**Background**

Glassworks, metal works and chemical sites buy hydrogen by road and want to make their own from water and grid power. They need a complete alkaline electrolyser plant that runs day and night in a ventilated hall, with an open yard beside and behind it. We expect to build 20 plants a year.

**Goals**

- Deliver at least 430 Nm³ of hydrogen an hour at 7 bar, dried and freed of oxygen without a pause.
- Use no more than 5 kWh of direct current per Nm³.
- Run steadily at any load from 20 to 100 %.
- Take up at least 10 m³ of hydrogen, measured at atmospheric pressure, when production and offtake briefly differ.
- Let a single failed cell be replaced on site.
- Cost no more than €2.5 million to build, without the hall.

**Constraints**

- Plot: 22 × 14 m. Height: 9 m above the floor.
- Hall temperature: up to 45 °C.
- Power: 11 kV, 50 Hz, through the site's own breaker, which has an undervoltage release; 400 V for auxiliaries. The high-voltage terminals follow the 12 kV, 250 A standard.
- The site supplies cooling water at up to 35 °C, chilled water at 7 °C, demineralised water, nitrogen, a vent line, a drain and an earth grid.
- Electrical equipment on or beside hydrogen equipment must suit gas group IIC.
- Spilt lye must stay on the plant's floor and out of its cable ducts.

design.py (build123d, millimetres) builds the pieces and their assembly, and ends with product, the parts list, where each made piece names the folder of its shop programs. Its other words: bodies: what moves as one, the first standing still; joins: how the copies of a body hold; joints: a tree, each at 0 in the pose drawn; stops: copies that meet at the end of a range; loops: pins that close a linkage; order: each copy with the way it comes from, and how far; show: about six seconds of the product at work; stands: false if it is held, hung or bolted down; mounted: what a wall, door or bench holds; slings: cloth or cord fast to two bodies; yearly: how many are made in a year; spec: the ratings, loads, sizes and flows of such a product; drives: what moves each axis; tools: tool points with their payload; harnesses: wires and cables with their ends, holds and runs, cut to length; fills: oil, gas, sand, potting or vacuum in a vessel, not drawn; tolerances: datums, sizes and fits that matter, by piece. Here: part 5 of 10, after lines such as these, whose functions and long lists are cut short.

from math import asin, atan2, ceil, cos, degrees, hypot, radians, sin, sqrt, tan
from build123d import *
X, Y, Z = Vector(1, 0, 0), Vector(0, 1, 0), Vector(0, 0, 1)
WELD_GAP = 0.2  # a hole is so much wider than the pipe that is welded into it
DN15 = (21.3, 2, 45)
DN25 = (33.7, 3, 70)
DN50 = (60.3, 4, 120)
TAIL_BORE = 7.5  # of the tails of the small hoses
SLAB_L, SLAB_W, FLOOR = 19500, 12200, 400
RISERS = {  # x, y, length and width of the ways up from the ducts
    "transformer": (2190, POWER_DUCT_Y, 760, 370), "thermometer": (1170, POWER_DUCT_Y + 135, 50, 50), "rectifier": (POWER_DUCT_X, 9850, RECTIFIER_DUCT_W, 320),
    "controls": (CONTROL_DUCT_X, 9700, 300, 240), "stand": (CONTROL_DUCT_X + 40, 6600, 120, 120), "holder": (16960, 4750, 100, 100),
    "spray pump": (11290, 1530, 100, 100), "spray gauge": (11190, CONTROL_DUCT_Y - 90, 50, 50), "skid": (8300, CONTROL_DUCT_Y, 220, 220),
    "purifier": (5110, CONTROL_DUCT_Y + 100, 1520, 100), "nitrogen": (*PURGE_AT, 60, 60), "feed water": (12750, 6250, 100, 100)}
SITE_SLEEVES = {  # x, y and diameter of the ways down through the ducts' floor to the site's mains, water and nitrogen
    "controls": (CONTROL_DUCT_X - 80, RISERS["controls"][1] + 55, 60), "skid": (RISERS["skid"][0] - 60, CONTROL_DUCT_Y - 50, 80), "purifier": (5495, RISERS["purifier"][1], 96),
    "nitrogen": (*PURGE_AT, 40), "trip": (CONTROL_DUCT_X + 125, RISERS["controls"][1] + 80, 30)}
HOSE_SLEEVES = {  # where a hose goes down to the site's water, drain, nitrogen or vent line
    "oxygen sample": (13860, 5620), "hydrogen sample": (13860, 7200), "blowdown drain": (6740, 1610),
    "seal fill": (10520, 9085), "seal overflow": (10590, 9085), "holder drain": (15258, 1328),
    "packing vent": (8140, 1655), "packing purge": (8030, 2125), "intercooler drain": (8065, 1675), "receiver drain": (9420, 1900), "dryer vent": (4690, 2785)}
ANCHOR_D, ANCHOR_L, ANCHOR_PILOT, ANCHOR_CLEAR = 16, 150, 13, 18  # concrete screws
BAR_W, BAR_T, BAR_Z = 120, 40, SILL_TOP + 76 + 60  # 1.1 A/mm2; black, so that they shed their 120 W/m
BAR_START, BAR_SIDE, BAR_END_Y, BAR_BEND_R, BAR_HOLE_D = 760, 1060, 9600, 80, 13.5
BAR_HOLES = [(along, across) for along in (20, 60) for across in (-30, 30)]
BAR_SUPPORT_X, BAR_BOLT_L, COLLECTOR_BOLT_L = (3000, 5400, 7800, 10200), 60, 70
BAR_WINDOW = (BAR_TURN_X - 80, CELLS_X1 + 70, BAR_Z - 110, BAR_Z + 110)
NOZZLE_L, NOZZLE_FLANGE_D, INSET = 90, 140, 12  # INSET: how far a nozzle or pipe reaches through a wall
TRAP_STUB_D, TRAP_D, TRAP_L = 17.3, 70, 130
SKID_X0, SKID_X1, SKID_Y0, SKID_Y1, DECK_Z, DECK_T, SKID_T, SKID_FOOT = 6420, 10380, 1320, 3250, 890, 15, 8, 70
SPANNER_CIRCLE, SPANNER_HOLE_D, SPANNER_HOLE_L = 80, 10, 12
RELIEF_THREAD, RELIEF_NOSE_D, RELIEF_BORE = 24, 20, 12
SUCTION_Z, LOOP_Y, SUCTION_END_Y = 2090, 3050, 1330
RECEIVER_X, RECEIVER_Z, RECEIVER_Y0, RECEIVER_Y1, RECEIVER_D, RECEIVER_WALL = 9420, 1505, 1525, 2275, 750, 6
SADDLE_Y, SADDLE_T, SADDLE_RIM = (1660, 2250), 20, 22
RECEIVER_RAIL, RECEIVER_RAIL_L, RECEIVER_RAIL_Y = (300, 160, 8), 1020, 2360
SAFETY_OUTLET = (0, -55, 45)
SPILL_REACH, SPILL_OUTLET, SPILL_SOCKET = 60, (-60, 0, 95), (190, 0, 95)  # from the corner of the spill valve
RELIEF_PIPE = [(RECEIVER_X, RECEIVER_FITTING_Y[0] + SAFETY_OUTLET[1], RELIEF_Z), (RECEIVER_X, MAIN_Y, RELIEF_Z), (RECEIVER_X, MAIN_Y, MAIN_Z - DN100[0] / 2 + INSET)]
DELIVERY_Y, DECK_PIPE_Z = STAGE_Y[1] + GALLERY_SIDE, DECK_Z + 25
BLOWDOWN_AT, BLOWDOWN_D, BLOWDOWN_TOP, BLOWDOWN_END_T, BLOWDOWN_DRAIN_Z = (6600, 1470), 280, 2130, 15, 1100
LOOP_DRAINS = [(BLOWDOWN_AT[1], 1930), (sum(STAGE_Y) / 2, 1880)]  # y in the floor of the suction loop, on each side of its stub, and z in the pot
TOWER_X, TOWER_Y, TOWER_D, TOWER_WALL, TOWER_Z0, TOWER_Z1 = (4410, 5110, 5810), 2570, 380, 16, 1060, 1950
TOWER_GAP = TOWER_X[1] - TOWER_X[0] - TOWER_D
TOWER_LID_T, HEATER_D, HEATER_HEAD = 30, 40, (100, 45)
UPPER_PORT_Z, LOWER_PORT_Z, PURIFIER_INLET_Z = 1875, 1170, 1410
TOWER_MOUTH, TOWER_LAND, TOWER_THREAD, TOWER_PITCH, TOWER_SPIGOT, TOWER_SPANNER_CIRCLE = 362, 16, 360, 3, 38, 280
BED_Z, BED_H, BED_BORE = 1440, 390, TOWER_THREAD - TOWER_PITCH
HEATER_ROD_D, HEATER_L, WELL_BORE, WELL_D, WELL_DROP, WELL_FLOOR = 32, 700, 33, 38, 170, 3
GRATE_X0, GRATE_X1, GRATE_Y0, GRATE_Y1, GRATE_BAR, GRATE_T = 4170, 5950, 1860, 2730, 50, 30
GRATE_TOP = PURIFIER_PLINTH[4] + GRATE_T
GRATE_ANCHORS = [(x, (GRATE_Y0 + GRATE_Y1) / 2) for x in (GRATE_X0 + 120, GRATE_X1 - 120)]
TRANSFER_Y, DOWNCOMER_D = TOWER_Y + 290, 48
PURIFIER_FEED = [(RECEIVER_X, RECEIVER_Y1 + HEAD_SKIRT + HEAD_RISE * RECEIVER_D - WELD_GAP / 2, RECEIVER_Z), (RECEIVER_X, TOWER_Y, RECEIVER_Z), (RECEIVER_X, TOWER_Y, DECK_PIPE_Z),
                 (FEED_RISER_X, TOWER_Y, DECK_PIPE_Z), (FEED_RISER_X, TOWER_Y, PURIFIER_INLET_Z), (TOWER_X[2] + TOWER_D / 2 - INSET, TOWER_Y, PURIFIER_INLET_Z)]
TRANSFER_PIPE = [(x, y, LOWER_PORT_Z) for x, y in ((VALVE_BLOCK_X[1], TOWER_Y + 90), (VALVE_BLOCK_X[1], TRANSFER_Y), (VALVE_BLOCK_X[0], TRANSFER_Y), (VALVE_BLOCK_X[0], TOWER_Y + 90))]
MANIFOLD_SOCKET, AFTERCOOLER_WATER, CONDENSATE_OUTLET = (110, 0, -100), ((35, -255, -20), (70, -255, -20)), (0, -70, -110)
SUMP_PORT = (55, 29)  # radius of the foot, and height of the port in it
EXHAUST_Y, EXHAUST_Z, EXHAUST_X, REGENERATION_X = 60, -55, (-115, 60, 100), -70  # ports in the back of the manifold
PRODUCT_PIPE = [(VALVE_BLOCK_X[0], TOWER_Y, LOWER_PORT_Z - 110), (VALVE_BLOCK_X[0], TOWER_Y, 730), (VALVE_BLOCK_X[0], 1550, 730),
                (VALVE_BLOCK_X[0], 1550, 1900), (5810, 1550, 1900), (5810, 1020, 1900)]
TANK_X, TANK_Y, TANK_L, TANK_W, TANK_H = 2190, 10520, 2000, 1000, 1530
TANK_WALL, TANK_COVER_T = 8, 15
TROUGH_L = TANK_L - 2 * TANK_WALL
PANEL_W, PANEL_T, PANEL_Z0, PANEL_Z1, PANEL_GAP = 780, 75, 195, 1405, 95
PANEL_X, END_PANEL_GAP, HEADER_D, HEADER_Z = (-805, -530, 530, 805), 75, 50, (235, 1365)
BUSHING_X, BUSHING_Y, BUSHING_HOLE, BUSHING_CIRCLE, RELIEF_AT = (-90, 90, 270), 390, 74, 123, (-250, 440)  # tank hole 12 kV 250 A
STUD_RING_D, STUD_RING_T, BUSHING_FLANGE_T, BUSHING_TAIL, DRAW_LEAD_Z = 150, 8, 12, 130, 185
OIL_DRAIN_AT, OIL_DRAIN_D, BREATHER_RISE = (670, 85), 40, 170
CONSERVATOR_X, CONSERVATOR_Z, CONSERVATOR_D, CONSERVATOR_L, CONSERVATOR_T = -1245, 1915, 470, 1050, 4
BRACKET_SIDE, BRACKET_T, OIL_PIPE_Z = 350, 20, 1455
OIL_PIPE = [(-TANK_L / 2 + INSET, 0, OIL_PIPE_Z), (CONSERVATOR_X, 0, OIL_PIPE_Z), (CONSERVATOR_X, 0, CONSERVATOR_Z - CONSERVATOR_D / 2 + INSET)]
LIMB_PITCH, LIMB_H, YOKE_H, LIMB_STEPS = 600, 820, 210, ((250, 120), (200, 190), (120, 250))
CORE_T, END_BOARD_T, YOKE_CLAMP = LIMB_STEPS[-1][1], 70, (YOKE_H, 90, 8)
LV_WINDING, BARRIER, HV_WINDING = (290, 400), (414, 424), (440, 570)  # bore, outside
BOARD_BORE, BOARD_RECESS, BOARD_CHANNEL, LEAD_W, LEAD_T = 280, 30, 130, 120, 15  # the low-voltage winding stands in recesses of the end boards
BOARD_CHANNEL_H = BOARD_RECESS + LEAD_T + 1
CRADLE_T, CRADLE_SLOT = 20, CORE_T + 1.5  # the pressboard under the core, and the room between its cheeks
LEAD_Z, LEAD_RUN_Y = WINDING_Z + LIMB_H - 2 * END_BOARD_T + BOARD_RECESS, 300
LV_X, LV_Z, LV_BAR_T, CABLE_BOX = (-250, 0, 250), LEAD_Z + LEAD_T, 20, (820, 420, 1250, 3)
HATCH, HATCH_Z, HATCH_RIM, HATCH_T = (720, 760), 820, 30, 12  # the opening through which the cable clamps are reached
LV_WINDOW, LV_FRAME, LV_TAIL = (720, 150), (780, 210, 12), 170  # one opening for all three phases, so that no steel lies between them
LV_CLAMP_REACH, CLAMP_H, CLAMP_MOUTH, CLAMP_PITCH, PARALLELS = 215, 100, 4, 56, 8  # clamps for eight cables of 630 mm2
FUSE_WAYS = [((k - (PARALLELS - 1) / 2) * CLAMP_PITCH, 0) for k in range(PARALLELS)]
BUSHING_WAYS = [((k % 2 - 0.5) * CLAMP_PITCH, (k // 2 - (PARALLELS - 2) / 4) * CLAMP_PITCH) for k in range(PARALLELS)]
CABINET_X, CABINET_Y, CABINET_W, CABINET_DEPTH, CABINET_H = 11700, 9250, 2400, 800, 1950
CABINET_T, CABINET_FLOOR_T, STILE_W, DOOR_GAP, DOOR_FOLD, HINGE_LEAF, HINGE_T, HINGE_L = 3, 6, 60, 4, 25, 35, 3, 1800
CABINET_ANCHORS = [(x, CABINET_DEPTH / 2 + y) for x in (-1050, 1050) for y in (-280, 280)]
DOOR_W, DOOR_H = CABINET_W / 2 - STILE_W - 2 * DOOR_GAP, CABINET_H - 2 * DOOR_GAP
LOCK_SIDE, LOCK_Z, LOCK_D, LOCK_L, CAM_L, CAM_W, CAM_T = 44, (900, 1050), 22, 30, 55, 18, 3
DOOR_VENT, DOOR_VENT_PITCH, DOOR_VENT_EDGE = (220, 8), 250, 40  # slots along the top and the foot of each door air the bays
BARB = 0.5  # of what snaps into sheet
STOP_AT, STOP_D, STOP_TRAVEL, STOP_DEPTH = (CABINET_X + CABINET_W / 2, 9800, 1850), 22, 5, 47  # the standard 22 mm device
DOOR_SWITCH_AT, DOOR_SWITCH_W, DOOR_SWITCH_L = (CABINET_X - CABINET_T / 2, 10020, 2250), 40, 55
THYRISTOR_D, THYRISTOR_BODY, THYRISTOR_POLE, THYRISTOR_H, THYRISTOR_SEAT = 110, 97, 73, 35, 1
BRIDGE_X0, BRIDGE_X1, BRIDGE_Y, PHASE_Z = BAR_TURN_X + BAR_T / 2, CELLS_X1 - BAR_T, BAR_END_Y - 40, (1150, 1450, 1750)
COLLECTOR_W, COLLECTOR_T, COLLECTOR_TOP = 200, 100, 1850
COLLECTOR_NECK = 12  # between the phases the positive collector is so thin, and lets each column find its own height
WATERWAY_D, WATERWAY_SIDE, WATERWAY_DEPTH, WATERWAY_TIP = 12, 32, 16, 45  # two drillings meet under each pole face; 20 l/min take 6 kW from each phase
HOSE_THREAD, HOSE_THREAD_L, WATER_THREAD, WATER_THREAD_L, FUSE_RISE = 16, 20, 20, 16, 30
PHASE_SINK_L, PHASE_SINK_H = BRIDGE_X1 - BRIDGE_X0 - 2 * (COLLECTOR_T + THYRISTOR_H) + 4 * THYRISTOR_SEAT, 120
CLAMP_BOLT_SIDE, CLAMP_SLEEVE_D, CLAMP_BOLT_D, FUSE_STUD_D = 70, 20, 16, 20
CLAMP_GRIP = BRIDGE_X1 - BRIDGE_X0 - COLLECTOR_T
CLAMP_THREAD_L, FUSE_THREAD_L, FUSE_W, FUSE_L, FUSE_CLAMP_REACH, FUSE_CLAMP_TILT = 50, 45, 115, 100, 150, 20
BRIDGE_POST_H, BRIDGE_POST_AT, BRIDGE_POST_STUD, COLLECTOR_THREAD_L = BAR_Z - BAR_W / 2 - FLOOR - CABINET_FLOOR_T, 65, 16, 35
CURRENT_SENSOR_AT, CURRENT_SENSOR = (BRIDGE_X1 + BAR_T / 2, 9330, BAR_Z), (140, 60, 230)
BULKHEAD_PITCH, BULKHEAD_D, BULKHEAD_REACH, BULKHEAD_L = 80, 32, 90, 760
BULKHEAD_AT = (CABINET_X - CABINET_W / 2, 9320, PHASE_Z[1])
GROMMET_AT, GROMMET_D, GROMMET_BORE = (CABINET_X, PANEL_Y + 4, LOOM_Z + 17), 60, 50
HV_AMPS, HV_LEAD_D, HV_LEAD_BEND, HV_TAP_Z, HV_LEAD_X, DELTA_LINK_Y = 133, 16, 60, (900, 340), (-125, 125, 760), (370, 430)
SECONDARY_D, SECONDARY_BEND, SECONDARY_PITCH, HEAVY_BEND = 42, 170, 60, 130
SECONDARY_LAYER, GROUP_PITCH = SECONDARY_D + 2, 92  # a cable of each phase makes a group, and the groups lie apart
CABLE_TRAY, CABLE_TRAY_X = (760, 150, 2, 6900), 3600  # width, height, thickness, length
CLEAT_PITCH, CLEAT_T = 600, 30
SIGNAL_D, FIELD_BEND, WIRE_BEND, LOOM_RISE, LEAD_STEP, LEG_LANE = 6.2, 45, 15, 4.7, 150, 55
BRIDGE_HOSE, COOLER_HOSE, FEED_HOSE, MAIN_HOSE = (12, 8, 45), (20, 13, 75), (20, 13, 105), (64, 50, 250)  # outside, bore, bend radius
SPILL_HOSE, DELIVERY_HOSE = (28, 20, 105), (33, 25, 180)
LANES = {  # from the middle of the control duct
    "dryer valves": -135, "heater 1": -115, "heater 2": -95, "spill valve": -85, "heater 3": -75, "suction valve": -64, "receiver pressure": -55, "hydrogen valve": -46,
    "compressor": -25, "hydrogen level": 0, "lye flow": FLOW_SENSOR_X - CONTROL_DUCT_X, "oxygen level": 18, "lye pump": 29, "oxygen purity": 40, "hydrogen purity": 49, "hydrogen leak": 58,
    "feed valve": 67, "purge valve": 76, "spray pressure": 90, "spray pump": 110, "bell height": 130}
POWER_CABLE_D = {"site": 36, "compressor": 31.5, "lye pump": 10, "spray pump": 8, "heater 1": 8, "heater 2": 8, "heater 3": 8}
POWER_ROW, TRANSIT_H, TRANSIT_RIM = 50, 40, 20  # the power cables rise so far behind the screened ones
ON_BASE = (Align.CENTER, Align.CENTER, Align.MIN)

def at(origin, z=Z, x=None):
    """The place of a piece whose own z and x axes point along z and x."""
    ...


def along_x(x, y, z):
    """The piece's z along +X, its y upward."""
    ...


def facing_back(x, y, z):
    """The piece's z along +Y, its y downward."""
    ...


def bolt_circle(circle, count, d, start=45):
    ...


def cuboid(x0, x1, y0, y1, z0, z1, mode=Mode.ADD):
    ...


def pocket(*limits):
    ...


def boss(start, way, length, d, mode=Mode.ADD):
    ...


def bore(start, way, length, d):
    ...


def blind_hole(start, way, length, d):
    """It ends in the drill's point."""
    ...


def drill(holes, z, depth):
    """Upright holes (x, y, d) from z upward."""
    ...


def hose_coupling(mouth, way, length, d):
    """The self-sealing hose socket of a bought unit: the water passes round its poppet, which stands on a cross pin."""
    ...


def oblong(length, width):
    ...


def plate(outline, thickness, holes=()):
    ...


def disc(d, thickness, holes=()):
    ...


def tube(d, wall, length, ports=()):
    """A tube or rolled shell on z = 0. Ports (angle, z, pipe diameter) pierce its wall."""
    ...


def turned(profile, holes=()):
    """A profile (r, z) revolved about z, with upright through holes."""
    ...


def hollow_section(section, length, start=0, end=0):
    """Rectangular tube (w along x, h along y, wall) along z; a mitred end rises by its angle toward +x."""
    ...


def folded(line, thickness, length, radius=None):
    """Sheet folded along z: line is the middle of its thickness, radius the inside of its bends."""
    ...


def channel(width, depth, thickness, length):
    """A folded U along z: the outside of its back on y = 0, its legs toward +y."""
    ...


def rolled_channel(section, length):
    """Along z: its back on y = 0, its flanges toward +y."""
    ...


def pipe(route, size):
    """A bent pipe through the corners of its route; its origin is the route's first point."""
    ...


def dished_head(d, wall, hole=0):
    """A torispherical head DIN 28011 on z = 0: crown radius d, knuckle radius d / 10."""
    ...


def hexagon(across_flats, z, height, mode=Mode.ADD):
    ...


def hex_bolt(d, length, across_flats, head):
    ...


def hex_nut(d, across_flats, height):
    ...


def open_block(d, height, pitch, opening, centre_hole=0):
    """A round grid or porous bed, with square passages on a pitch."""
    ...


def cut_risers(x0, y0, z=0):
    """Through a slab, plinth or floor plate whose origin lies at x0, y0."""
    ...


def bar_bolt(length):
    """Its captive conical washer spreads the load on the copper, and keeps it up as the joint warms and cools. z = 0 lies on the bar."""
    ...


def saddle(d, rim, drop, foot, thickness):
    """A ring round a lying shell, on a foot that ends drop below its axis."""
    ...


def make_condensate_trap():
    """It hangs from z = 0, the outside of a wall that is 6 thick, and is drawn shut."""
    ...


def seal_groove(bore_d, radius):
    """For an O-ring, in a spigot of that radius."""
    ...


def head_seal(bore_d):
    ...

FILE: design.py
def make_receiver_outlet_head():
    return dished_head(RECEIVER_D, RECEIVER_WALL, DN25[0] - 2 * DN25[1])


def make_receiver_blind_head():
    return dished_head(RECEIVER_D, RECEIVER_WALL)


def make_receiver_rail():
    return hollow_section(RECEIVER_RAIL, RECEIVER_RAIL_L)


def make_short_saddle():
    return saddle(RECEIVER_D, SADDLE_RIM, RECEIVER_Z - DECK_Z - RECEIVER_RAIL[1], 440, SADDLE_T)


def make_tall_saddle():
    return saddle(RECEIVER_D, SADDLE_RIM, RECEIVER_Z - DECK_Z, 320, SADDLE_T)


def make_safety_valve():
    """Drawn shut; it blows to the holder."""
    with BuildPart() as part:
        add(turned([(0, -8), (DN15[0] / 2, -8), (DN15[0] / 2, 20), (35, 20), (35, 70), (22, 80), (22, 110), (0, 110)]))
        boss(SAFETY_OUTLET, Y, 30, DN25[0])
        bore(SAFETY_OUTLET, Y, 75, DN25[0] - 2 * DN25[1])
        bore((0, 0, -8), Z, 36, RELIEF_BORE)
    return part.part


def make_spill_valve():
    """The cooled delivery turns up in it, and enters the receiver through a check valve, drawn open. Ahead of that a needle, drawn shut, spills just what keeps the bell
    at its height, and everything at a start; the receiver keeps its gas."""
    top, clear = RECEIVER_Z - RECEIVER_D / 2 + INSET - DECK_PIPE_Z, DN25[0] - 2 * DN25[1]
    with BuildPart() as part:
        boss(Vector(SPILL_SOCKET) - X * 15, -X, 110, 90)  # actuator
        chamfer(part.edges().filter_by(GeomType.CIRCLE), 6)
        boss(SPILL_SOCKET, -X, 20, 16)
        boss(SPILL_OUTLET, X, SPILL_SOCKET[0], 40)
        cuboid(-30, 30, -30, 30, -22, 130)
        hexagon(55, 130, 50)  # check valve
        boss((0, 0, 0), Z, top, DN25[0])
        boss((0, 0, 0), -X, SPILL_REACH, 44)
        bore((0, 0, -16), Z, 190, clear + 6)
        bore((0, 0, 0), Z, top, clear)
        bore((0, 0, 0), -X, SPILL_REACH, clear)
        hose_coupling((-SPILL_REACH, 0, 0), X, 25, DELIVERY_HOSE[0])
        hose_coupling(SPILL_OUTLET, X, 35, SPILL_HOSE[0])
    return part.part


def make_relief_pipe():
    return pipe(RELIEF_PIPE, DN25)


def make_blowdown_shell():
    """The suction's condensate runs down into it, and the gas that it displaces goes back by the line at the top."""
    foot = DECK_Z + BLOWDOWN_END_T
    tails = [(0, z - foot, TAIL_BORE - WELD_GAP) for z in (SUCTION_Z, *[z for _, z in LOOP_DRAINS])]
    return tube(BLOWDOWN_D, 6, BLOWDOWN_TOP - foot, [*tails, (45, BLOWDOWN_DRAIN_Z - foot, TRAP_STUB_D)])


def make_blowdown_trap():
    """A condensate trap on an elbow, whose stub enters the pot toward +x."""
    trap, reach = make_condensate_trap(), (Vector(HOSE_SLEEVES["blowdown drain"]) - Vector(BLOWDOWN_AT)).length - BLOWDOWN_D / 2 + INSET
    with BuildPart() as part:
        add(trap)
        Box(24, 24, 24)
        boss((0, 0, 0), X, reach, TRAP_STUB_D)
        bore((0, 0, 0), X, reach, TRAP_STUB_D - 6)
        bore((0, 0, -7), Z, 30, TRAP_STUB_D - 5)
    return part.part


def make_blowdown_floor():
    return disc(BLOWDOWN_D + 20, BLOWDOWN_END_T)


def make_blowdown_lid():
    radius = BLOWDOWN_D / 2
    return turned([(0, 0), (radius, 0), (radius, BLOWDOWN_END_T + 10), (radius - 15, BLOWDOWN_END_T + 25), (45, BLOWDOWN_END_T + 25), (45, 80), (0, 80)])


# ---------------------------------------------------------------- Purifier
# Gas rises through the catalyst, falls to the aftercooler, and passes behind the middle tower to the manifold, which sends it up either dryer and down to the product pipe.

def make_purifier_frame():
    """One plate, from its near corner, cut out to bars."""
    length, width = GRATE_X1 - GRATE_X0, GRATE_Y1 - GRATE_Y0
    with BuildPart() as part:
        cuboid(0, length, 0, width, 0, GRATE_T)
        pocket(GRATE_BAR, length - GRATE_BAR, GRATE_BAR, width - GRATE_BAR, 0, GRATE_T)
        cuboid(0, length, (width - GRATE_BAR) / 2, (width + GRATE_BAR) / 2, 0, GRATE_T)
        for x, start in zip(TOWER_X, (width / 2, 0, width / 2)):
            cuboid(x - GRATE_X0 - GRATE_BAR / 2, x - GRATE_X0 + GRATE_BAR / 2, start, width, 0, GRATE_T)
            boss((x - GRATE_X0, TOWER_Y - GRATE_Y0, 0), Z, GRATE_T, 130)
        drill([(x - GRATE_X0, y - GRATE_Y0, ANCHOR_CLEAR) for x, y in GRATE_ANCHORS], 0, GRATE_T)
    return part.part


def make_tower_sump():
    """The cone, condensate pot and foot under a tower; it is blown down through the port toward +y."""
    radius, height, (foot, port) = TOWER_D / 2, TOWER_Z0 - GRATE_TOP, SUMP_PORT
    with BuildPart() as part:
        add(turned([(0, 0), (foot, 0), (foot, 40), (95, 120), (95, height - 130), (radius, height - 20), (radius, height), (radius - TOWER_WALL, height),
                    (radius - TOWER_WALL, height - 22), (85, height - 126), (85, 123), (43, 42), (43, 20), (0, 20)]))
        bore((0, foot, port), -Y, 20, TAIL_BORE)
    return part.part


def tower_bore():
    """From the mouth down: the seal's land, the lid's thread, and the bed's bore to the ledge on which the bed stands."""
    mouth, major, top = TOWER_MOUTH / 2, TOWER_THREAD / 2, TOWER_Z1 - TOWER_Z0
    start, end = top - TOWER_LAND - 2, top - TOWER_SPIGOT - 4
    return [(mouth + 1, top), (mouth, top - 3), (mouth, start), (major, start), (major, end), (BED_BORE / 2, end), (BED_BORE / 2, BED_Z - TOWER_Z0)]


def tower_shell(sides, extra=()):
    ports = [(angle, z, DN50[0]) for angle in sides for z in (UPPER_PORT_Z, LOWER_PORT_Z)] + list(extra)
    room = turned([*tower_bore(), (0, BED_Z - TOWER_Z0), (0, TOWER_Z1 - TOWER_Z0)])
    with BuildPart() as part:
        add(tube(TOWER_D, TOWER_WALL, TOWER_Z1 - TOWER_Z0, [(angle, z - TOWER_Z0, d) for angle, z, d in ports]))
        add(room, mode=Mode.SUBTRACT)
    return part.part


def make_end_dryer_shell():
    return tower_shell([0])


def make_middle_dryer_shell():
    return tower_shell([0, 180])


def make_deoxidiser_shell():
    return tower_shell([180], [(0, PURIFIER_INLET_Z, DN25[0])])


def tower_lid_profile():
    radius, land, major, skirt = TOWER_D / 2 + 5, TOWER_MOUTH / 2 - 0.1, TOWER_THREAD / 2, TOWER_THREAD / 2 - TOWER_WALL
    relief, run_out = major - TOWER_PITCH, -TOWER_LAND - 1.5 * TOWER_PITCH
    return [(HEATER_D / 2, 0), (skirt, 0), (skirt, -TOWER_SPIGOT), (major - 2, -TOWER_SPIGOT), (major, 2 - TOWER_SPIGOT),
            (major, run_out), (relief, run_out), (relief, -TOWER_LAND), (land, -TOWER_LAND), *seal_groove(TOWER_MOUTH, land),
            (land, 0), (radius, 0), (radius, TOWER_LID_T + 10), (radius - 25, TOWER_LID_T + 10), (radius - 35, TOWER_LID_T), (HEATER_D / 2, TOWER_LID_T)]


def make_tower_lid():
    """A pin spanner unscrews it when the bed is changed; the heater's thread takes the lifting eye."""
    with BuildPart() as part:
        add(turned(tower_lid_profile()))
        drill(bolt_circle(TOWER_SPANNER_CIRCLE, 2, SPANNER_HOLE_D, 0), TOWER_LID_T - SPANNER_HOLE_L, SPANNER_HOLE_L)
    return part.part


def make_tower_seal():
    return head_seal(TOWER_MOUTH)


def make_tower_heater():
    return turned([(0, -HEATER_L), (HEATER_ROD_D / 2, -HEATER_L), (HEATER_ROD_D / 2, -TOWER_LID_T), (HEATER_D / 2, -TOWER_LID_T), (HEATER_D / 2, 0),
                   (HEATER_HEAD[0] / 2, 0), (HEATER_HEAD[0] / 2, HEATER_HEAD[1]), (0, HEATER_HEAD[1])])


def make_bed():
    """A basket with a screen at each end. Its rim seals on the tower's ledge, and the heater stands in a well that is shut below, so all the gas passes the beads."""
    basket = open_block(BED_BORE - 2, BED_H, 50, 16, WELL_BORE)
    with BuildPart() as part:
        boss((0, 0, 0), -Z, WELL_DROP, WELL_D)
        bore((0, 0, 0), -Z, WELL_DROP - WELL_FLOOR, WELL_BORE)
        add(basket)
    return part.part


def between_towers(z, open_sides):
    """The weld stubs by which a unit between two towers enters both; those that only carry it are blind."""
    reach = TOWER_GAP / 2 + INSET
    boss((-reach, 0, z), X, 2 * reach, DN50[0])
    for s in open_sides:
        bore((-20 * s, 0, z), X * s, reach + 20, 40)


def make_dryer_manifold():
    """The inlet changeover valve below, the outlet changeover valve above, and the downcomer, whose way passes in front of the inlet valve.
    Three exhaust valves, drawn shut, let the purge gas of the resting dryer, and each sump's water, out to the vent."""
    rise, drop, inlet, clear = UPPER_PORT_Z - LOWER_PORT_Z, LOWER_PORT_Z - PRODUCT_PIPE[0][2], TRANSFER_PIPE[-1][1] - TOWER_Y, DN25[0] - 2 * DN25[1]
    with BuildPart() as part:
        Box(TOWER_GAP - 30, 120, 170)
        with Locations((0, 0, rise)):
            Box(TOWER_GAP - 30, 120, 150)
        boss((0, 0, 0), Z, rise, DOWNCOMER_D)
        boss((0, 0, 0), -Z, drop, DN25[0])
        boss((0, 0, 0), Y, inlet, DN25[0])
        boss(MANIFOLD_SOCKET, Z, 20, 16)
        for z in (0, rise):
            between_towers(z, (-1, 1))
        bore((0, 0, 0), Y, inlet, clear)
        bore((0, 0, 50), Z, rise - 50, clear)
        bore((0, 0, -50), -Z, drop, clear)
        pocket(-20, 20, -52, -32, -70, 70)
        for s in (-1, 1):
            pocket(-20, 20, -52, 20, s * 45, s * 70)
        for x, (d, _, _) in [(x, BRIDGE_HOSE) for x in EXHAUST_X] + [(REGENERATION_X, COOLER_HOSE)]:
            hose_coupling((x, EXHAUST_Y, EXHAUST_Z), -Y, 25, d)
    return part.part


def make_water_separator():
    """With the header and downcomer from the deoxidiser, which lies toward +x."""
    rise, outlet, clear = UPPER_PORT_Z - LOWER_PORT_Z, TRANSFER_PIPE[0][1] - TOWER_Y, DN25[0] - 2 * DN25[1]
    with BuildPart() as part:
        boss((0, -70, -40), Z, 370, 210)
        fillet(part.edges().group_by(Axis.Z)[-1], 60)
        cuboid(-60, 100, -330, -70, -20, 260)  # its cooler
        boss(CONDENSATE_OUTLET, Z, 80, 70)  # float trap
        with Locations((0, 0, rise)):
            Box(TOWER_GAP - 30, 120, 150)
        boss((0, 0, 0), Z, rise, DOWNCOMER_D)
        boss((0, 0, 0), Y, outlet, DN25[0])
        between_towers(0, ())
        between_towers(rise, (1,))
        bore((0, -70, -25), Z, 300, 190)
        bore((0, 0, 250), Z, rise - 250, clear)
        bore((0, 0, 0), Y, outlet, clear)
        pocket(-45, 85, -315, -195, -5, 245)
        for port in AFTERCOOLER_WATER:
            hose_coupling(port, Z, 20, COOLER_HOSE[0])
    return part.part


def make_transfer_pipe():
    return pipe(TRANSFER_PIPE, DN25)


def make_purifier_feed_pipe():
    return pipe(PURIFIER_FEED, DN25)


def make_product_pipe():
    return pipe(PRODUCT_PIPE, DN25)


# ---------------------------------------------------------------- Transformer

def tank_end(holes):
    """It closes the end of the trough: x across the tank from its middle, y upward from the plinth."""
    top = TANK_H - TANK_COVER_T
    return plate([(-TANK_W / 2, 0), (TANK_W / 2, 0), (TANK_W / 2, top), (-TANK_W / 2, top)], TANK_WALL, holes)


def header_holes(places):
    return [(x, z, HEADER_D + WELD_GAP) for x in places for z in HEADER_Z]


def make_tank_trough():
    """Floor, front and back, folded from one plate: x toward the back, y upward, z along the tank."""
    with BuildPart() as part:
        add(channel(TANK_W, TANK_H - TANK_COVER_T, TANK_WALL, TROUGH_L))
        with Locations((TANK_W / 2, LV_Z + LV_BAR_T / 2, TROUGH_L / 2)):
            Box(4 * TANK_WALL, *LV_WINDOW[::-1], mode=Mode.SUBTRACT)
        for way, holes in ((-X, []), (X, [(*OIL_DRAIN_AT, OIL_DRAIN_D + WELD_GAP)])):
            for x, z, d in header_holes(PANEL_X) + holes:
                bore((0, z, x + TROUGH_L / 2), way, TANK_W, d)
    return part.part


def make_tank_near_end():
    return tank_end(header_holes([0]) + [(0, OIL_PIPE_Z, DN50[0] + WELD_GAP)])


def make_tank_far_end():
    return tank_end(header_holes([0]))


def bushing_studs():
    return [(x + dx, BUSHING_Y + dy) for x in BUSHING_X for dx, dy, _ in bolt_circle(BUSHING_CIRCLE, 4, 10)]


def make_tank_cover():
    holes = [(x, BUSHING_Y, BUSHING_HOLE) for x in BUSHING_X] + [(*RELIEF_AT, 48)]
    return plate(oblong(TANK_L, TANK_W), TANK_COVER_T, holes)


def radiator_panel(y0, y1):
    """A hollow panel on x = 0."""
    with BuildPart() as part:
        cuboid(-PANEL_T / 2, PANEL_T / 2, y0, y1, PANEL_Z0, PANEL_Z1)
        chamfer(part.edges(), 8)
        pocket(-10, 10, y0 + 15, y1 - 15, PANEL_Z0 + 15, PANEL_Z1 - 15)
    return part.part


def make_radiator():
    """Two panels, tied at the foot, that stand off the wall (y = 0) on their weld stubs."""
    side = (PANEL_X[1] - PANEL_X[0]) / 2
    panel = radiator_panel(PANEL_GAP, PANEL_GAP + PANEL_W)
    with BuildPart() as part:
        for x in (-side, side):
            add(Pos(x, 0) * panel)
            for z in HEADER_Z:
                boss((x, -INSET, z), Y, PANEL_GAP + INSET, HEADER_D)
                bore((x, -INSET, z), Y, PANEL_GAP + 60, HEADER_D - 8)
        boss((PANEL_T / 2 - side, PANEL_GAP + PANEL_W / 2, HEADER_Z[0]), X, 2 * side - PANEL_T, 12)
    return part.part


def make_twin_radiator():
    """Two panels on headers that cross in front of the tank's end, which lies toward +x."""
    inner = TANK_W / 2 + PANEL_GAP
    with BuildPart() as part:
        add(radiator_panel(inner, inner + PANEL_W))
        add(radiator_panel(-inner - PANEL_W, -inner))
        for z in HEADER_Z:
            boss((0, -inner, z), Y, 2 * inner, HEADER_D + 6)
            boss((0, 0, z), X, END_PANEL_GAP + INSET, HEADER_D)
            bore((0, -inner - 50, z), Y, 2 * inner + 100, HEADER_D - 4)
            bore((0, 0, z), X, END_PANEL_GAP + INSET, HEADER_D - 8)
    return part.part


def make_conservator_shell():
    return tube(CONSERVATOR_D, CONSERVATOR_T, CONSERVATOR_L, [(-90, CONSERVATOR_L / 2, DN50[0])])


def make_conservator_end():
    return disc(CONSERVATOR_D, CONSERVATOR_T)


def make_conservator_vented_end():
    return disc(CONSERVATOR_D, CONSERVATOR_T, [(0, -BREATHER_RISE, DN15[0] + WELD_GAP)])


def make_conservator_bracket():
    """The origin is the conservator's axis."""
    sole, edge = TANK_H - CONSERVATOR_Z, -TANK_L / 2 - CONSERVATOR_X
    with BuildPart() as part:
        with BuildSketch():
            Polygon((-200, sole + 80), (edge, sole + 80), (edge, sole), (edge + 90, sole), (edge + 90, sole + 80), (edge + 240, sole + 80), (edge + 240, sole + 125),
                    (110, sole + 125), (110, -180), (-110, -180), (-110, sole + 125), (-200, sole + 125), align=None)
            Circle(CONSERVATOR_D / 2, mode=Mode.SUBTRACT)
        extrude(amount=BRACKET_T / 2, both=True)
    return part.part


def make_oil_pipe():
    return pipe(OIL_PIPE, DN50)


def make_hv_bushing():
    """12 kV, 250 A; z = 0 lies on its stud ring. The lead is drawn up its bore as it is lowered, and is locked in its head from outside."""
    sheds, inside = [point for z in (50, 95, 140) for point in ((32, z), (50, z), (50, z + 6), (32, z + 22))], HV_LEAD_D / 2 + 7
    return turned([(0, DRAW_LEAD_Z), (inside, DRAW_LEAD_Z), (inside, -BUSHING_TAIL), (34, -BUSHING_TAIL), (34, 0), (STUD_RING_D / 2, 0), (STUD_RING_D / 2, BUSHING_FLANGE_T),
                   (36, BUSHING_FLANGE_T), *sheds, (32, 185), (18, 200), (6, 200), (6, 250), (0, 250)], bolt_circle(BUSHING_CIRCLE, 4, 11))


def make_stud_ring():
    with BuildPart() as part:
        add(disc(STUD_RING_D, STUD_RING_T, [(0, 0, BUSHING_HOLE)]))
        for x, y, d in bolt_circle(BUSHING_CIRCLE, 4, 10):
            boss((x, y, STUD_RING_T), Z, 25, d)
    return part.part


def make_bushing_nut():
    return hex_nut(10, 16, 8.4)


def cable_clamp(ways):
    """The cables enter from +y at the ways (x, z); shear-head screws pinch each, from the face of a single row or the sides of a double one."""
    screw, (side, depth) = hex_bolt(20, 5, 22, 8), ways[-1]
    with BuildPart() as part:
        Box(2 * side + CLAMP_PITCH, CLAMP_H, 2 * depth + CLAMP_PITCH)
        for x, z in ways:
            out = X * x / side if depth else Z
            bore((x, CLAMP_H / 2, z), -Y, CLAMP_MOUTH, SECONDARY_D + 2)
            with Locations(*[at(Vector(x, y, z) + out * CLAMP_PITCH / 2, out) for y in (0, 30)]):
                add(screw)
    return part.part


def make_lv_bushing():
    """Three copper bars 120 x 20 in one block of resin, bolted on an NBR gasket to its stainless weld-on frame.
    z = 0 lies on the outside of the wall, and y points down. The bars' tails lie on the leads."""
    clamp, nut, (length, height, thickness) = cable_clamp(BUSHING_WAYS), hex_bolt(10, 5, 16, 8), LV_FRAME
    with BuildPart() as part:
        Box(*LV_FRAME, align=ON_BASE)
        Box(length - 10, height - 10, 3 * thickness, align=ON_BASE)
        with Locations((0, 0, 3 * thickness)), GridLocations(length / 8 + 8, height - 36, 8, 2):
            add(nut)
        for x in LV_X:
            cuboid(x - BAR_W / 2 - 20, x + BAR_W / 2 + 20, -LV_BAR_T / 2 - 20, LV_BAR_T / 2 + 20, -40, 70)
            cuboid(x - BAR_W / 2, x + BAR_W / 2, -LV_BAR_T / 2, LV_BAR_T / 2, -LV_TAIL, LV_CLAMP_REACH - 2 * CLAMP_PITCH + 5)
            add(Pos(x, 0, LV_CLAMP_REACH) * clamp)
    return part.part


def make_oil_drain_valve():
    """z = 0 lies on the outside of the wall; a capped plug shuts it."""
    with BuildPart() as part:
        boss((0, 0, -TANK_WALL), Z, 70, OIL_DRAIN_D)
        hexagon(55, 50, 35)
        bore((0, 0, -TANK_WALL), Z, 70, 22)
    return part.part


def make_air_breather():
    """Its stub enters the conservator's end at z = 0, above the oil; y points down to the jar of silica gel."""
    with BuildPart() as part:
        boss((0, 0, -INSET), Z, 85, DN15[0])
        boss((0, -15, 60), Y, 135, 28)
        boss((0, 120, 60), Y, 200, 90)
        bore((0, 0, -INSET), Z, 72, 12)
        bore((0, -7, 60), Y, 330, 14)
    return part.part


def make_oil_relief_valve():
    return turned([(0, -TANK_COVER_T), (24, -TANK_COVER_T), (24, 0), (35, 0), (35, 120), (52, 130), (52, 170), (15, 200), (0, 200)])


def make_marshalling_box():
    """x = 0 lies on the tank's end."""
    with BuildPart() as part:
        cuboid(-150, 0, -180, 180, 0, 640)
        chamfer(part.edges().group_by(Axis.X)[0], 10)
    return part.part


def cable_box_lid_line():
    """From the top of the back, up and over between the sides."""
    _, depth, height, thickness = CABLE_BOX
    return [(thickness / 2, height - 4 * thickness), (thickness / 2, height - thickness / 2), (depth, height - thickness / 2)]


def make_cable_box():
    """Sides and lid are folded from the back, and the seams are welded up."""
    width, depth, height, thickness = CABLE_BOX
    lid_w = width - 6 * thickness
    with BuildPart() as part:
        add(channel(width, depth, thickness, height))
        pocket(-width / 2, width / 2, 0, 3 * thickness, height - 3 * thickness, height)
        add(along_x(-lid_w / 2, 0, 0) * folded(cable_box_lid_line(), thickness, lid_w))
        cuboid(thickness + 0.5 - width / 2, width / 2 - thickness - 0.5, 3 * thickness, depth, height - thickness, height)
        with Locations((0, 0, HATCH_Z)):
            Box(HATCH[0], 4 * thickness, HATCH[1], mode=Mode.SUBTRACT)
    return part.part


def make_cable_box_hatch():
    """A cover, bolted on a gasket to its weld-on frame; z = 0 lies on the cable box."""
    (width, height), screw = HATCH, hex_bolt(8, 5, 13, 5.3)
    with BuildPart() as part:
        Box(width + 2 * HATCH_RIM, height + 2 * HATCH_RIM, HATCH_T - 4, align=ON_BASE)
        Box(width + 2 * HATCH_RIM - 8, height + 2 * HATCH_RIM - 8, HATCH_T, align=ON_BASE)
        Box(width, height, HATCH_T - 3, align=ON_BASE, mode=Mode.SUBTRACT)
        for across, up, columns, rows in (((width + HATCH_RIM) / 4, height + HATCH_RIM, 5, 2), (width + HATCH_RIM, (height + HATCH_RIM) / 4, 2, 3)):
            with Locations((0, 0, HATCH_T)), GridLocations(across, up, columns, rows):
                add(screw)
    return part.part


def make_cable_tray():
    """The cables are laid in from above; a bar, bolted on each cleat, then holds the groups against the forces of a short circuit."""
    (width, height, thickness, length), screw = CABLE_TRAY, hex_bolt(10, 5, 16, 6.4)
    with BuildPart() as cleat:
        cuboid(thickness / 2 - width / 2, width / 2 - thickness / 2, thickness / 2, height, 0, CLEAT_T)
        with Locations((0, thickness)), GridLocations(GROUP_PITCH, 1, PARALLELS, 1):
            Box(SECONDARY_LAYER + 2, 3 * SECONDARY_LAYER + 2, CLEAT_T, align=(Align.CENTER, Align.MIN, Align.MIN), mode=Mode.SUBTRACT)
        with Locations(facing_back(0, height, CLEAT_T / 2)), GridLocations(2 * GROUP_PITCH, 1, PARALLELS // 2, 1):
            add(screw)
    with BuildPart() as part:
        add(channel(*CABLE_TRAY))
        with Locations(*[(0, 0, z) for z in range(CLEAT_PITCH // 4, length, CLEAT_PITCH)]):
            add(cleat.part)
    return part.part


def make_core():
    """Lower yoke and three stepped limbs; the sheets lie square to z, y is upward."""
    with BuildPart() as part:
        add(make_top_yoke())
        for width, depth in LIMB_STEPS:
            with Locations((0, YOKE_H + LIMB_H / 2)), GridLocations(LIMB_PITCH, 1, 3, 1):
                Box(width, LIMB_H, depth)
    return part.part


def make_top_yoke():
    with BuildPart() as part:
        Box(2 * LIMB_PITCH + LIMB_STEPS[0][0], YOKE_H, CORE_T, align=(Align.CENTER, Align.MIN, Align.CENTER))
    return part.part


def make_yoke_clamp():
    """The top yoke's coat of epoxy insulates it from the clamp."""
    return rolled_channel(YOKE_CLAMP, TROUGH_L - WELD_GAP)


def make_core_cradle():
    """It holds the lower yoke off the tank, and carries the windings."""
    with BuildPart() as part:
        Box(TROUGH_L - 2, CORE_T + 2 * YOKE_CLAMP[1], CRADLE_T + YOKE_H, align=ON_BASE)
        pocket(-TROUGH_L / 2, TROUGH_L / 2, -CRADLE_SLOT / 2, CRADLE_SLOT / 2, CRADLE_T, CRADLE_T + YOKE_H)
    return part.part


def make_end_board():
    """Recessed from z = 0 for the low-voltage windings; the channels across that face pass the leads and the oil."""
    limbs = [k * LIMB_PITCH for k in (-1, 0, 1)]
    with BuildPart() as part:
        add(plate(oblong(2 * LIMB_PITCH + HV_WINDING[1], HV_WINDING[1]), END_BOARD_T, [(x, 0, BOARD_BORE) for x in limbs]))
        drill([(x, 0, HV_WINDING[0]) for x in limbs], 0, BOARD_RECESS)
        for x in limbs:
            pocket(x - BOARD_CHANNEL / 2, x + BOARD_CHANNEL / 2, -LIMB_PITCH, LIMB_PITCH, 0, BOARD_CHANNEL_H)
    return part.part


def winding(bore_d, outside_d, recess=0):
    return tube(outside_d, (outside_d - bore_d) / 2, LIMB_H - 2 * (END_BOARD_T - recess))


def make_lv_winding():
    return winding(*LV_WINDING, BOARD_RECESS)


def make_barrier_tube():
    return winding(*BARRIER, BOARD_RECESS)


def make_middle_lead():
    """From the foil's outer end to the bushing; the origin lies on the limb's axis."""
    half, start, end = LEAD_W / 2, LV_WINDING[0] / 2, LEAD_RUN_Y + LEAD_W + 20
    return plate([(-half, start), (half, start), (half, end), (-half, end)], LEAD_T)


def make_outer_lead():
    half, start, near, far = LEAD_W / 2, LV_WINDING[0] / 2, LEAD_RUN_Y + 20, LEAD_RUN_Y + LEAD_W + 20
    tip = LV_X[-1] - LIMB_PITCH - half
    return plate([(-half, start), (half, start), (half, near + 30), (-30, far), (tip, far), (tip, near), (-half - 20, near), (-half, near - 20)], LEAD_T)


def make_star_bar():
    """It joins the inner ends of the three foils."""
    with BuildPart() as part:
        cuboid(-LIMB_PITCH - LEAD_W / 2, LIMB_PITCH + LEAD_W / 2, -LEAD_RUN_Y - LEAD_W, -LEAD_RUN_Y, 0, LEAD_T)
        for k in (-1, 0, 1):
            cuboid(k * LIMB_PITCH - LEAD_W / 2, k * LIMB_PITCH + LEAD_W / 2, -LEAD_RUN_Y, -LV_WINDING[0] / 2, 0, LEAD_T)
        fillet(part.edges().filter_by(Axis.Z), 15)
    return part.part


def make_hv_winding():
    return winding(*HV_WINDING)

# ---------------------------------------------------------------- Rectifier and control cabinet
# The origin lies in the middle of its back; the doors face +y. The bay toward -x takes the thyristors, the other the controls.

def make_cabinet_floor():
    with BuildPart() as part:
        cuboid(-CABINET_W / 2, CABINET_W / 2, 0, CABINET_DEPTH, 0, CABINET_FLOOR_T)
        cut_risers(CABINET_X, CABINET_Y)
        drill([(x, y, ANCHOR_CLEAR) for x, y in CABINET_ANCHORS], 0, CABINET_FLOOR_T)
    return part.part


def make_cable_transit():
    """Split rubber blocks, wedged round each cable in a frame, shut the control duct gas-tight from the cabinet. The origin lies on the floor, over the middle of the riser."""
    x0, y0, length, width = RISERS["controls"]
    ways = [(lane, -POWER_ROW * (name in POWER_CABLE_D), POWER_CABLE_D.get(name, SIGNAL_D)) for name, lane in LANES.items()]
    ways += [(SITE_SLEEVES[name][0] - x0, SITE_SLEEVES[name][1] - y0, d) for name, d in (("controls", POWER_CABLE_D["site"]), ("trip", SIGNAL_D))]
    with BuildPart() as part:
        Box(length + 2 * TRANSIT_RIM, width + 2 * TRANSIT_RIM, CABINET_FLOOR_T, align=ON_BASE)
        Box(length + TRANSIT_RIM, width + TRANSIT_RIM, TRANSIT_H, align=ON_BASE)
        drill(ways, 0, TRANSIT_H)
    return part.part


def in_cabinet(point):
    return Vector(point) - Vector(CABINET_X, CABINET_Y, FLOOR + CABINET_FLOOR_T)


def cabinet_line():
    side, back, front, stile = (CABINET_W - CABINET_T) / 2, CABINET_T / 2, CABINET_DEPTH - CABINET_T / 2, CABINET_W / 2 - STILE_W
    return [(-stile, front), (-side, front), (-side, back), (side, back), (side, front), (stile, front)]


def make_cabinet_body():
    x0, x1, z0, z1 = BAR_WINDOW
    with BuildPart() as part:
        add(folded(cabinet_line(), CABINET_T, CABINET_H))
        pocket(x0 - CABINET_X, x1 - CABINET_X, 0, CABINET_T, z0 - FLOOR - CABINET_FLOOR_T, z1 - FLOOR - CABINET_FLOOR_T)
        bore(in_cabinet(STOP_AT), -X, CABINET_T, STOP_D + 0.3)
        for s in (-1, 1):
            bore(in_cabinet(BULKHEAD_AT) + Z * s * BULKHEAD_PITCH / 2, X, CABINET_T, BULKHEAD_D + 1)
    return part.part


def make_cabinet_partition():
    """x from the cabinet's back, y upward. The cams of both locks turn into its slots."""
    _, grommet_x, grommet_y = in_cabinet(GROMMET_AT)
    with BuildPart() as part:
        cuboid(CABINET_T, CABINET_DEPTH, 0, CABINET_H, 0, CABINET_T)
        drill([(grommet_x, grommet_y, GROMMET_D)], 0, CABINET_T)
        for z in LOCK_Z:
            pocket(CABINET_DEPTH - LOCK_L - CAM_T - 1, CABINET_DEPTH - LOCK_L, z - CAM_L, z + CAM_L, 0, CABINET_T)
    return part.part


def make_cabinet_roof():
    return plate(oblong(CABINET_W, CABINET_DEPTH), CABINET_T)


def make_cabinet_door():
    """Its free edge lies toward -x; the second door is the first one upside down."""
    with BuildPart() as part:
        add(channel(DOOR_W, DOOR_FOLD, CABINET_T, DOOR_H))
        bore((LOCK_SIDE - DOOR_GAP - DOOR_W / 2, 0, LOCK_Z[0] - DOOR_GAP), Y, CABINET_T, LOCK_D + WELD_GAP)
        with BuildSketch(Plane.XZ):
            with Locations((0, DOOR_VENT_EDGE), (0, DOOR_H - DOOR_VENT_EDGE)), GridLocations(DOOR_VENT_PITCH, 2.5 * DOOR_VENT[1], 4, 2):
                Rectangle(*DOOR_VENT)
        extrude(amount=CABINET_T, dir=Y, mode=Mode.SUBTRACT)
    return part.part


def snap_arms(d):
    """Two barbed arms on a barrel of d, which catch behind a sheet whose outside lies on z = 0."""
    with BuildSketch(Plane.YZ) as barbs:
        Polygon((d / 2 - 1, -CABINET_T - 0.05), (d / 2 - 1, -CABINET_T - 6), (d / 2 + BARB, -CABINET_T - 1), (d / 2 + BARB, -CABINET_T - 0.05), align=None)
        mirror(about=Plane.YZ)
    extrude(barbs.sketch, 2.5, both=True)
    for s in (-1, 1):
        pocket(-d, d, s * (d / 2 - 2.5), s * (d / 2 - 1.3), -16, -1)


def make_lock_barrel():
    """z = 0 lies on the outside of the door, and the flange on its inside."""
    with BuildPart() as part:
        boss((0, 0, -LOCK_L), Z, LOCK_L + 4, LOCK_D)
        boss((0, 0, -CABINET_T), -Z, 4, LOCK_D + 8)
        bore((0, 0, -LOCK_L), Z, 2 * LOCK_L, 13.1)
    return part.part


def make_lock_cam():
    """With its spindle, which takes a square key."""
    back = -LOCK_L - 0.2
    with BuildPart() as part:
        boss((0, 0, back), Z, 4.1 - back, 13)
        boss((0, 0, 4.1), Z, 2, CAM_W)
        cuboid(-4, 4, -4, 4, 0, 14)
        with BuildSketch(Plane.XY.offset(back)):
            SlotCenterPoint(((CAM_L - CAM_W / 2) / 2, 0), (0, 0), CAM_W)
        extrude(amount=-CAM_T)
    return part.part


def make_stop_button_body():
    with BuildPart() as part:
        boss((0, 0, 0), Z, 11, 30)
        boss((0, 0, 0), -Z, STOP_DEPTH, STOP_D)
        snap_arms(STOP_D)
        bore((0, 0, 11), -Z, STOP_TRAVEL + 4, 18.2)
    return part.part


def make_stop_button_head():
    with BuildPart() as part:
        boss((0, 0, 20), Z, 19, 40)
        fillet(part.edges().group_by(Axis.Z)[-1], 9)
        boss((0, 0, 7), Z, 13, 18)
    return part.part


def make_door_switch():
    """Its bracket lies on x = 0, and its face looks along +y at the door's edge."""
    with BuildPart() as part:
        cuboid(-DOOR_SWITCH_W, 0, -DOOR_SWITCH_L, 0, -DOOR_SWITCH_W / 2, DOOR_SWITCH_W / 2)
        chamfer(part.edges().group_by(Axis.X)[0], 3)
        cuboid(-2, 0, -DOOR_SWITCH_L, 0, -DOOR_SWITCH_W, DOOR_SWITCH_W)
    return part.part


def make_grommet():
    inside, groove, lip, half = GROMMET_BORE / 2, GROMMET_D / 2, GROMMET_D / 2 + 3, CABINET_T / 2
    return turned([(inside, -half - 3), (lip, -half - 3), (lip, -half), (groove, -half), (groove, half), (lip, half), (lip, half + 3), (inside, half + 3)])


def hinge_leaf(side):
    """Half of a continuous hinge about z; the leaves lie under y = 0 and meet when it has swung half a turn."""
    count = 9
    knuckle = HINGE_L / count
    with BuildPart() as part:
        cuboid(side * (HINGE_T + 0.5), side * HINGE_LEAF, -HINGE_T, 0, -HINGE_L / 2, HINGE_L / 2)
        for k in range(side < 0, count, 2):
            z = k * knuckle - HINGE_L / 2 + 0.1
            boss((0, 0, z), Z, knuckle - 0.2, 2 * HINGE_T)
            cuboid(0, side * HINGE_LEAF, -HINGE_T, 0, z, z + knuckle - 0.2)
        if side > 0:
            boss((0, 0, 1 - HINGE_L / 2), Z, HINGE_L - 2, HINGE_T)
        else:
            bore((0, 0, -HINGE_L / 2), Z, HINGE_L, HINGE_T + 0.1)
    return part.part


def make_hinge_frame_leaf():
    return hinge_leaf(1)


def make_hinge_door_leaf():
    return hinge_leaf(-1)


# ---------------------------------------------------------------- Thyristor bridge
# Each phase's two thyristors are squeezed with 45 kN between its sink and the two collectors, all cooled by water.

def clamp_bolt_holes(d, y=0):
    return [(s * CLAMP_BOLT_SIDE, y, d) for s in (-1, 1)]


def waterway_legs(y, z, back=-1):
    """Port, start, way and length of the two drillings, which go in through the ports in the back; back: on which side of x that lies."""
    for s in (-1, 1):
        port = Vector(back * COLLECTOR_W / 2, y + s * WATERWAY_SIDE, z)
        start = port - X * back * WATER_THREAD_L / 2
        aim = Vector(-back * WATERWAY_TIP, y, z) - start
        yield port, start, aim.normalized(), aim.length + 2


def waterway(y, z, back=-1):
    with Locations(at((0, y, z), Z, -X * back)):
        for port, start, way, length in waterway_legs(0, 0):
            bore(port, X, WATER_THREAD_L, WATER_THREAD)
            blind_hole(start, way, length, WATERWAY_D)


def collector_necks():
    """From y to y, between the blocks on which the thyristors lie."""
    return [(low - BAR_Z + PHASE_SINK_H / 2, high - BAR_Z - PHASE_SINK_H / 2) for low, high in zip(PHASE_Z, PHASE_Z[1:])]


def collector_bolt_holes():
    return [(along - BAR_END_Y + BRIDGE_Y, across, 12) for along, across in BAR_HOLES]


def collector(clamp_hole, depth, back):
    """z = 0 lies on the busbar, and y = 0 on its middle."""
    with BuildPart() as part:
        cuboid(-COLLECTOR_W / 2, COLLECTOR_W / 2, -BAR_W / 2, COLLECTOR_TOP - BAR_Z, 0, COLLECTOR_T)
        drill(collector_bolt_holes(), 0, COLLECTOR_THREAD_L)
        bore((0, -BAR_W / 2, BRIDGE_POST_AT), Y, COLLECTOR_THREAD_L, BRIDGE_POST_STUD)
        bore((0, COLLECTOR_TOP - BAR_Z, BRIDGE_POST_AT), -Y, COLLECTOR_THREAD_L, BRIDGE_POST_STUD)  # for a lifting eye
        for z in PHASE_Z:
            bore((0, z - BAR_Z, COLLECTOR_T), -Z, THYRISTOR_SEAT, THYRISTOR_POLE + 0.2)
            waterway(z - BAR_Z, COLLECTOR_T - WATERWAY_DEPTH, back)
            drill(clamp_bolt_holes(clamp_hole, z - BAR_Z), COLLECTOR_T - depth, depth)
    return part.part


def make_positive_collector():
    with BuildPart() as part:
        add(collector(CLAMP_SLEEVE_D + 0.5, COLLECTOR_T, -1))
        for low, high in collector_necks():
            pocket(-COLLECTOR_W, COLLECTOR_W, low, high, COLLECTOR_NECK, COLLECTOR_T)
    return part.part


def make_negative_collector():
    return collector(CLAMP_BOLT_D, CLAMP_THREAD_L, 1)


def make_phase_sink():
    half = PHASE_SINK_L / 2
    with BuildPart() as part:
        Box(COLLECTOR_W, PHASE_SINK_H, PHASE_SINK_L)
        drill(clamp_bolt_holes(CLAMP_SLEEVE_D + 0.5), -half, PHASE_SINK_L)
        bore((COLLECTOR_W / 2, FUSE_RISE, 0), -X, FUSE_THREAD_L, FUSE_STUD_D)
        for s in (-1, 1):
            bore((0, 0, s * half), -Z * s, THYRISTOR_SEAT, THYRISTOR_POLE + 0.2)
            waterway(0, s * (half - WATERWAY_DEPTH))
    return part.part


def make_thyristor():
    with BuildPart() as part:
        boss((0, 0, 0), Z, THYRISTOR_H, THYRISTOR_POLE)
        boss((0, 0, 0.15 * THYRISTOR_H), Z, 0.7 * THYRISTOR_H, THYRISTOR_BODY)
        boss((0, 0, 0.8 * THYRISTOR_H), Z, 1, THYRISTOR_D)
        for z in (0, THYRISTOR_H - 2):
            bore((0, 0, z), Z, 2, 3.6)
    return part.part


def make_clamp_bolt():
    """Sleeved, with disc springs in an insulating cup under its head; z = 0 bears on the collector."""
    with BuildPart() as part:
        boss((0, 0, 0), Z, 30, 56)
        hexagon(24, 30, 10)
        boss((0, 0, 0), -Z, CLAMP_GRIP - 5, CLAMP_SLEEVE_D)
        boss((0, 0, 0), -Z, CLAMP_GRIP + 35, CLAMP_BOLT_D)
    return part.part


def fuse_clamp_place():
    return Pos(0, 0, FUSE_CLAMP_REACH) * Rot(FUSE_CLAMP_TILT, 0, 0)


def make_phase_fuse():
    """It screws into the sink at z = 0, with y downward; its clamp leans, so that the cables pass the phases below."""
    clamp = cable_clamp(FUSE_WAYS)
    with BuildPart() as part:
        Box(FUSE_W, FUSE_W, FUSE_L, align=ON_BASE)
        boss((0, 0, 0), -Z, 30, FUSE_STUD_D)
        boss((0, 0, FUSE_L), Z, FUSE_CLAMP_REACH - FUSE_L - 18, 56)
        add(fuse_clamp_place() * clamp)
    return part.part


def make_collector_bolt():
    return bar_bolt(COLLECTOR_BOLT_L)


def make_bridge_post():
    """A ribbed insulator that stands on z = 0."""
    ribs = [point for z in range(60, 300, 45) for point in ((30, z), (42, z + 6), (42, z + 10), (30, z + 20))]
    stud = BRIDGE_POST_STUD / 2
    return turned([(0, 0), (45, 0), (45, 25), (30, 35), *ribs, (30, BRIDGE_POST_H), (stud, BRIDGE_POST_H), (stud, BRIDGE_POST_H + 25), (0, BRIDGE_POST_H + 25)])


def make_current_sensor():
    """It clips round the busbar, which runs along y."""
    with BuildPart() as part:
        Box(*CURRENT_SENSOR)
        fillet(part.edges().filter_by(Axis.Y), 20)
        Box(BAR_T, CURRENT_SENSOR[1], BAR_W, mode=Mode.SUBTRACT)
    return part.part
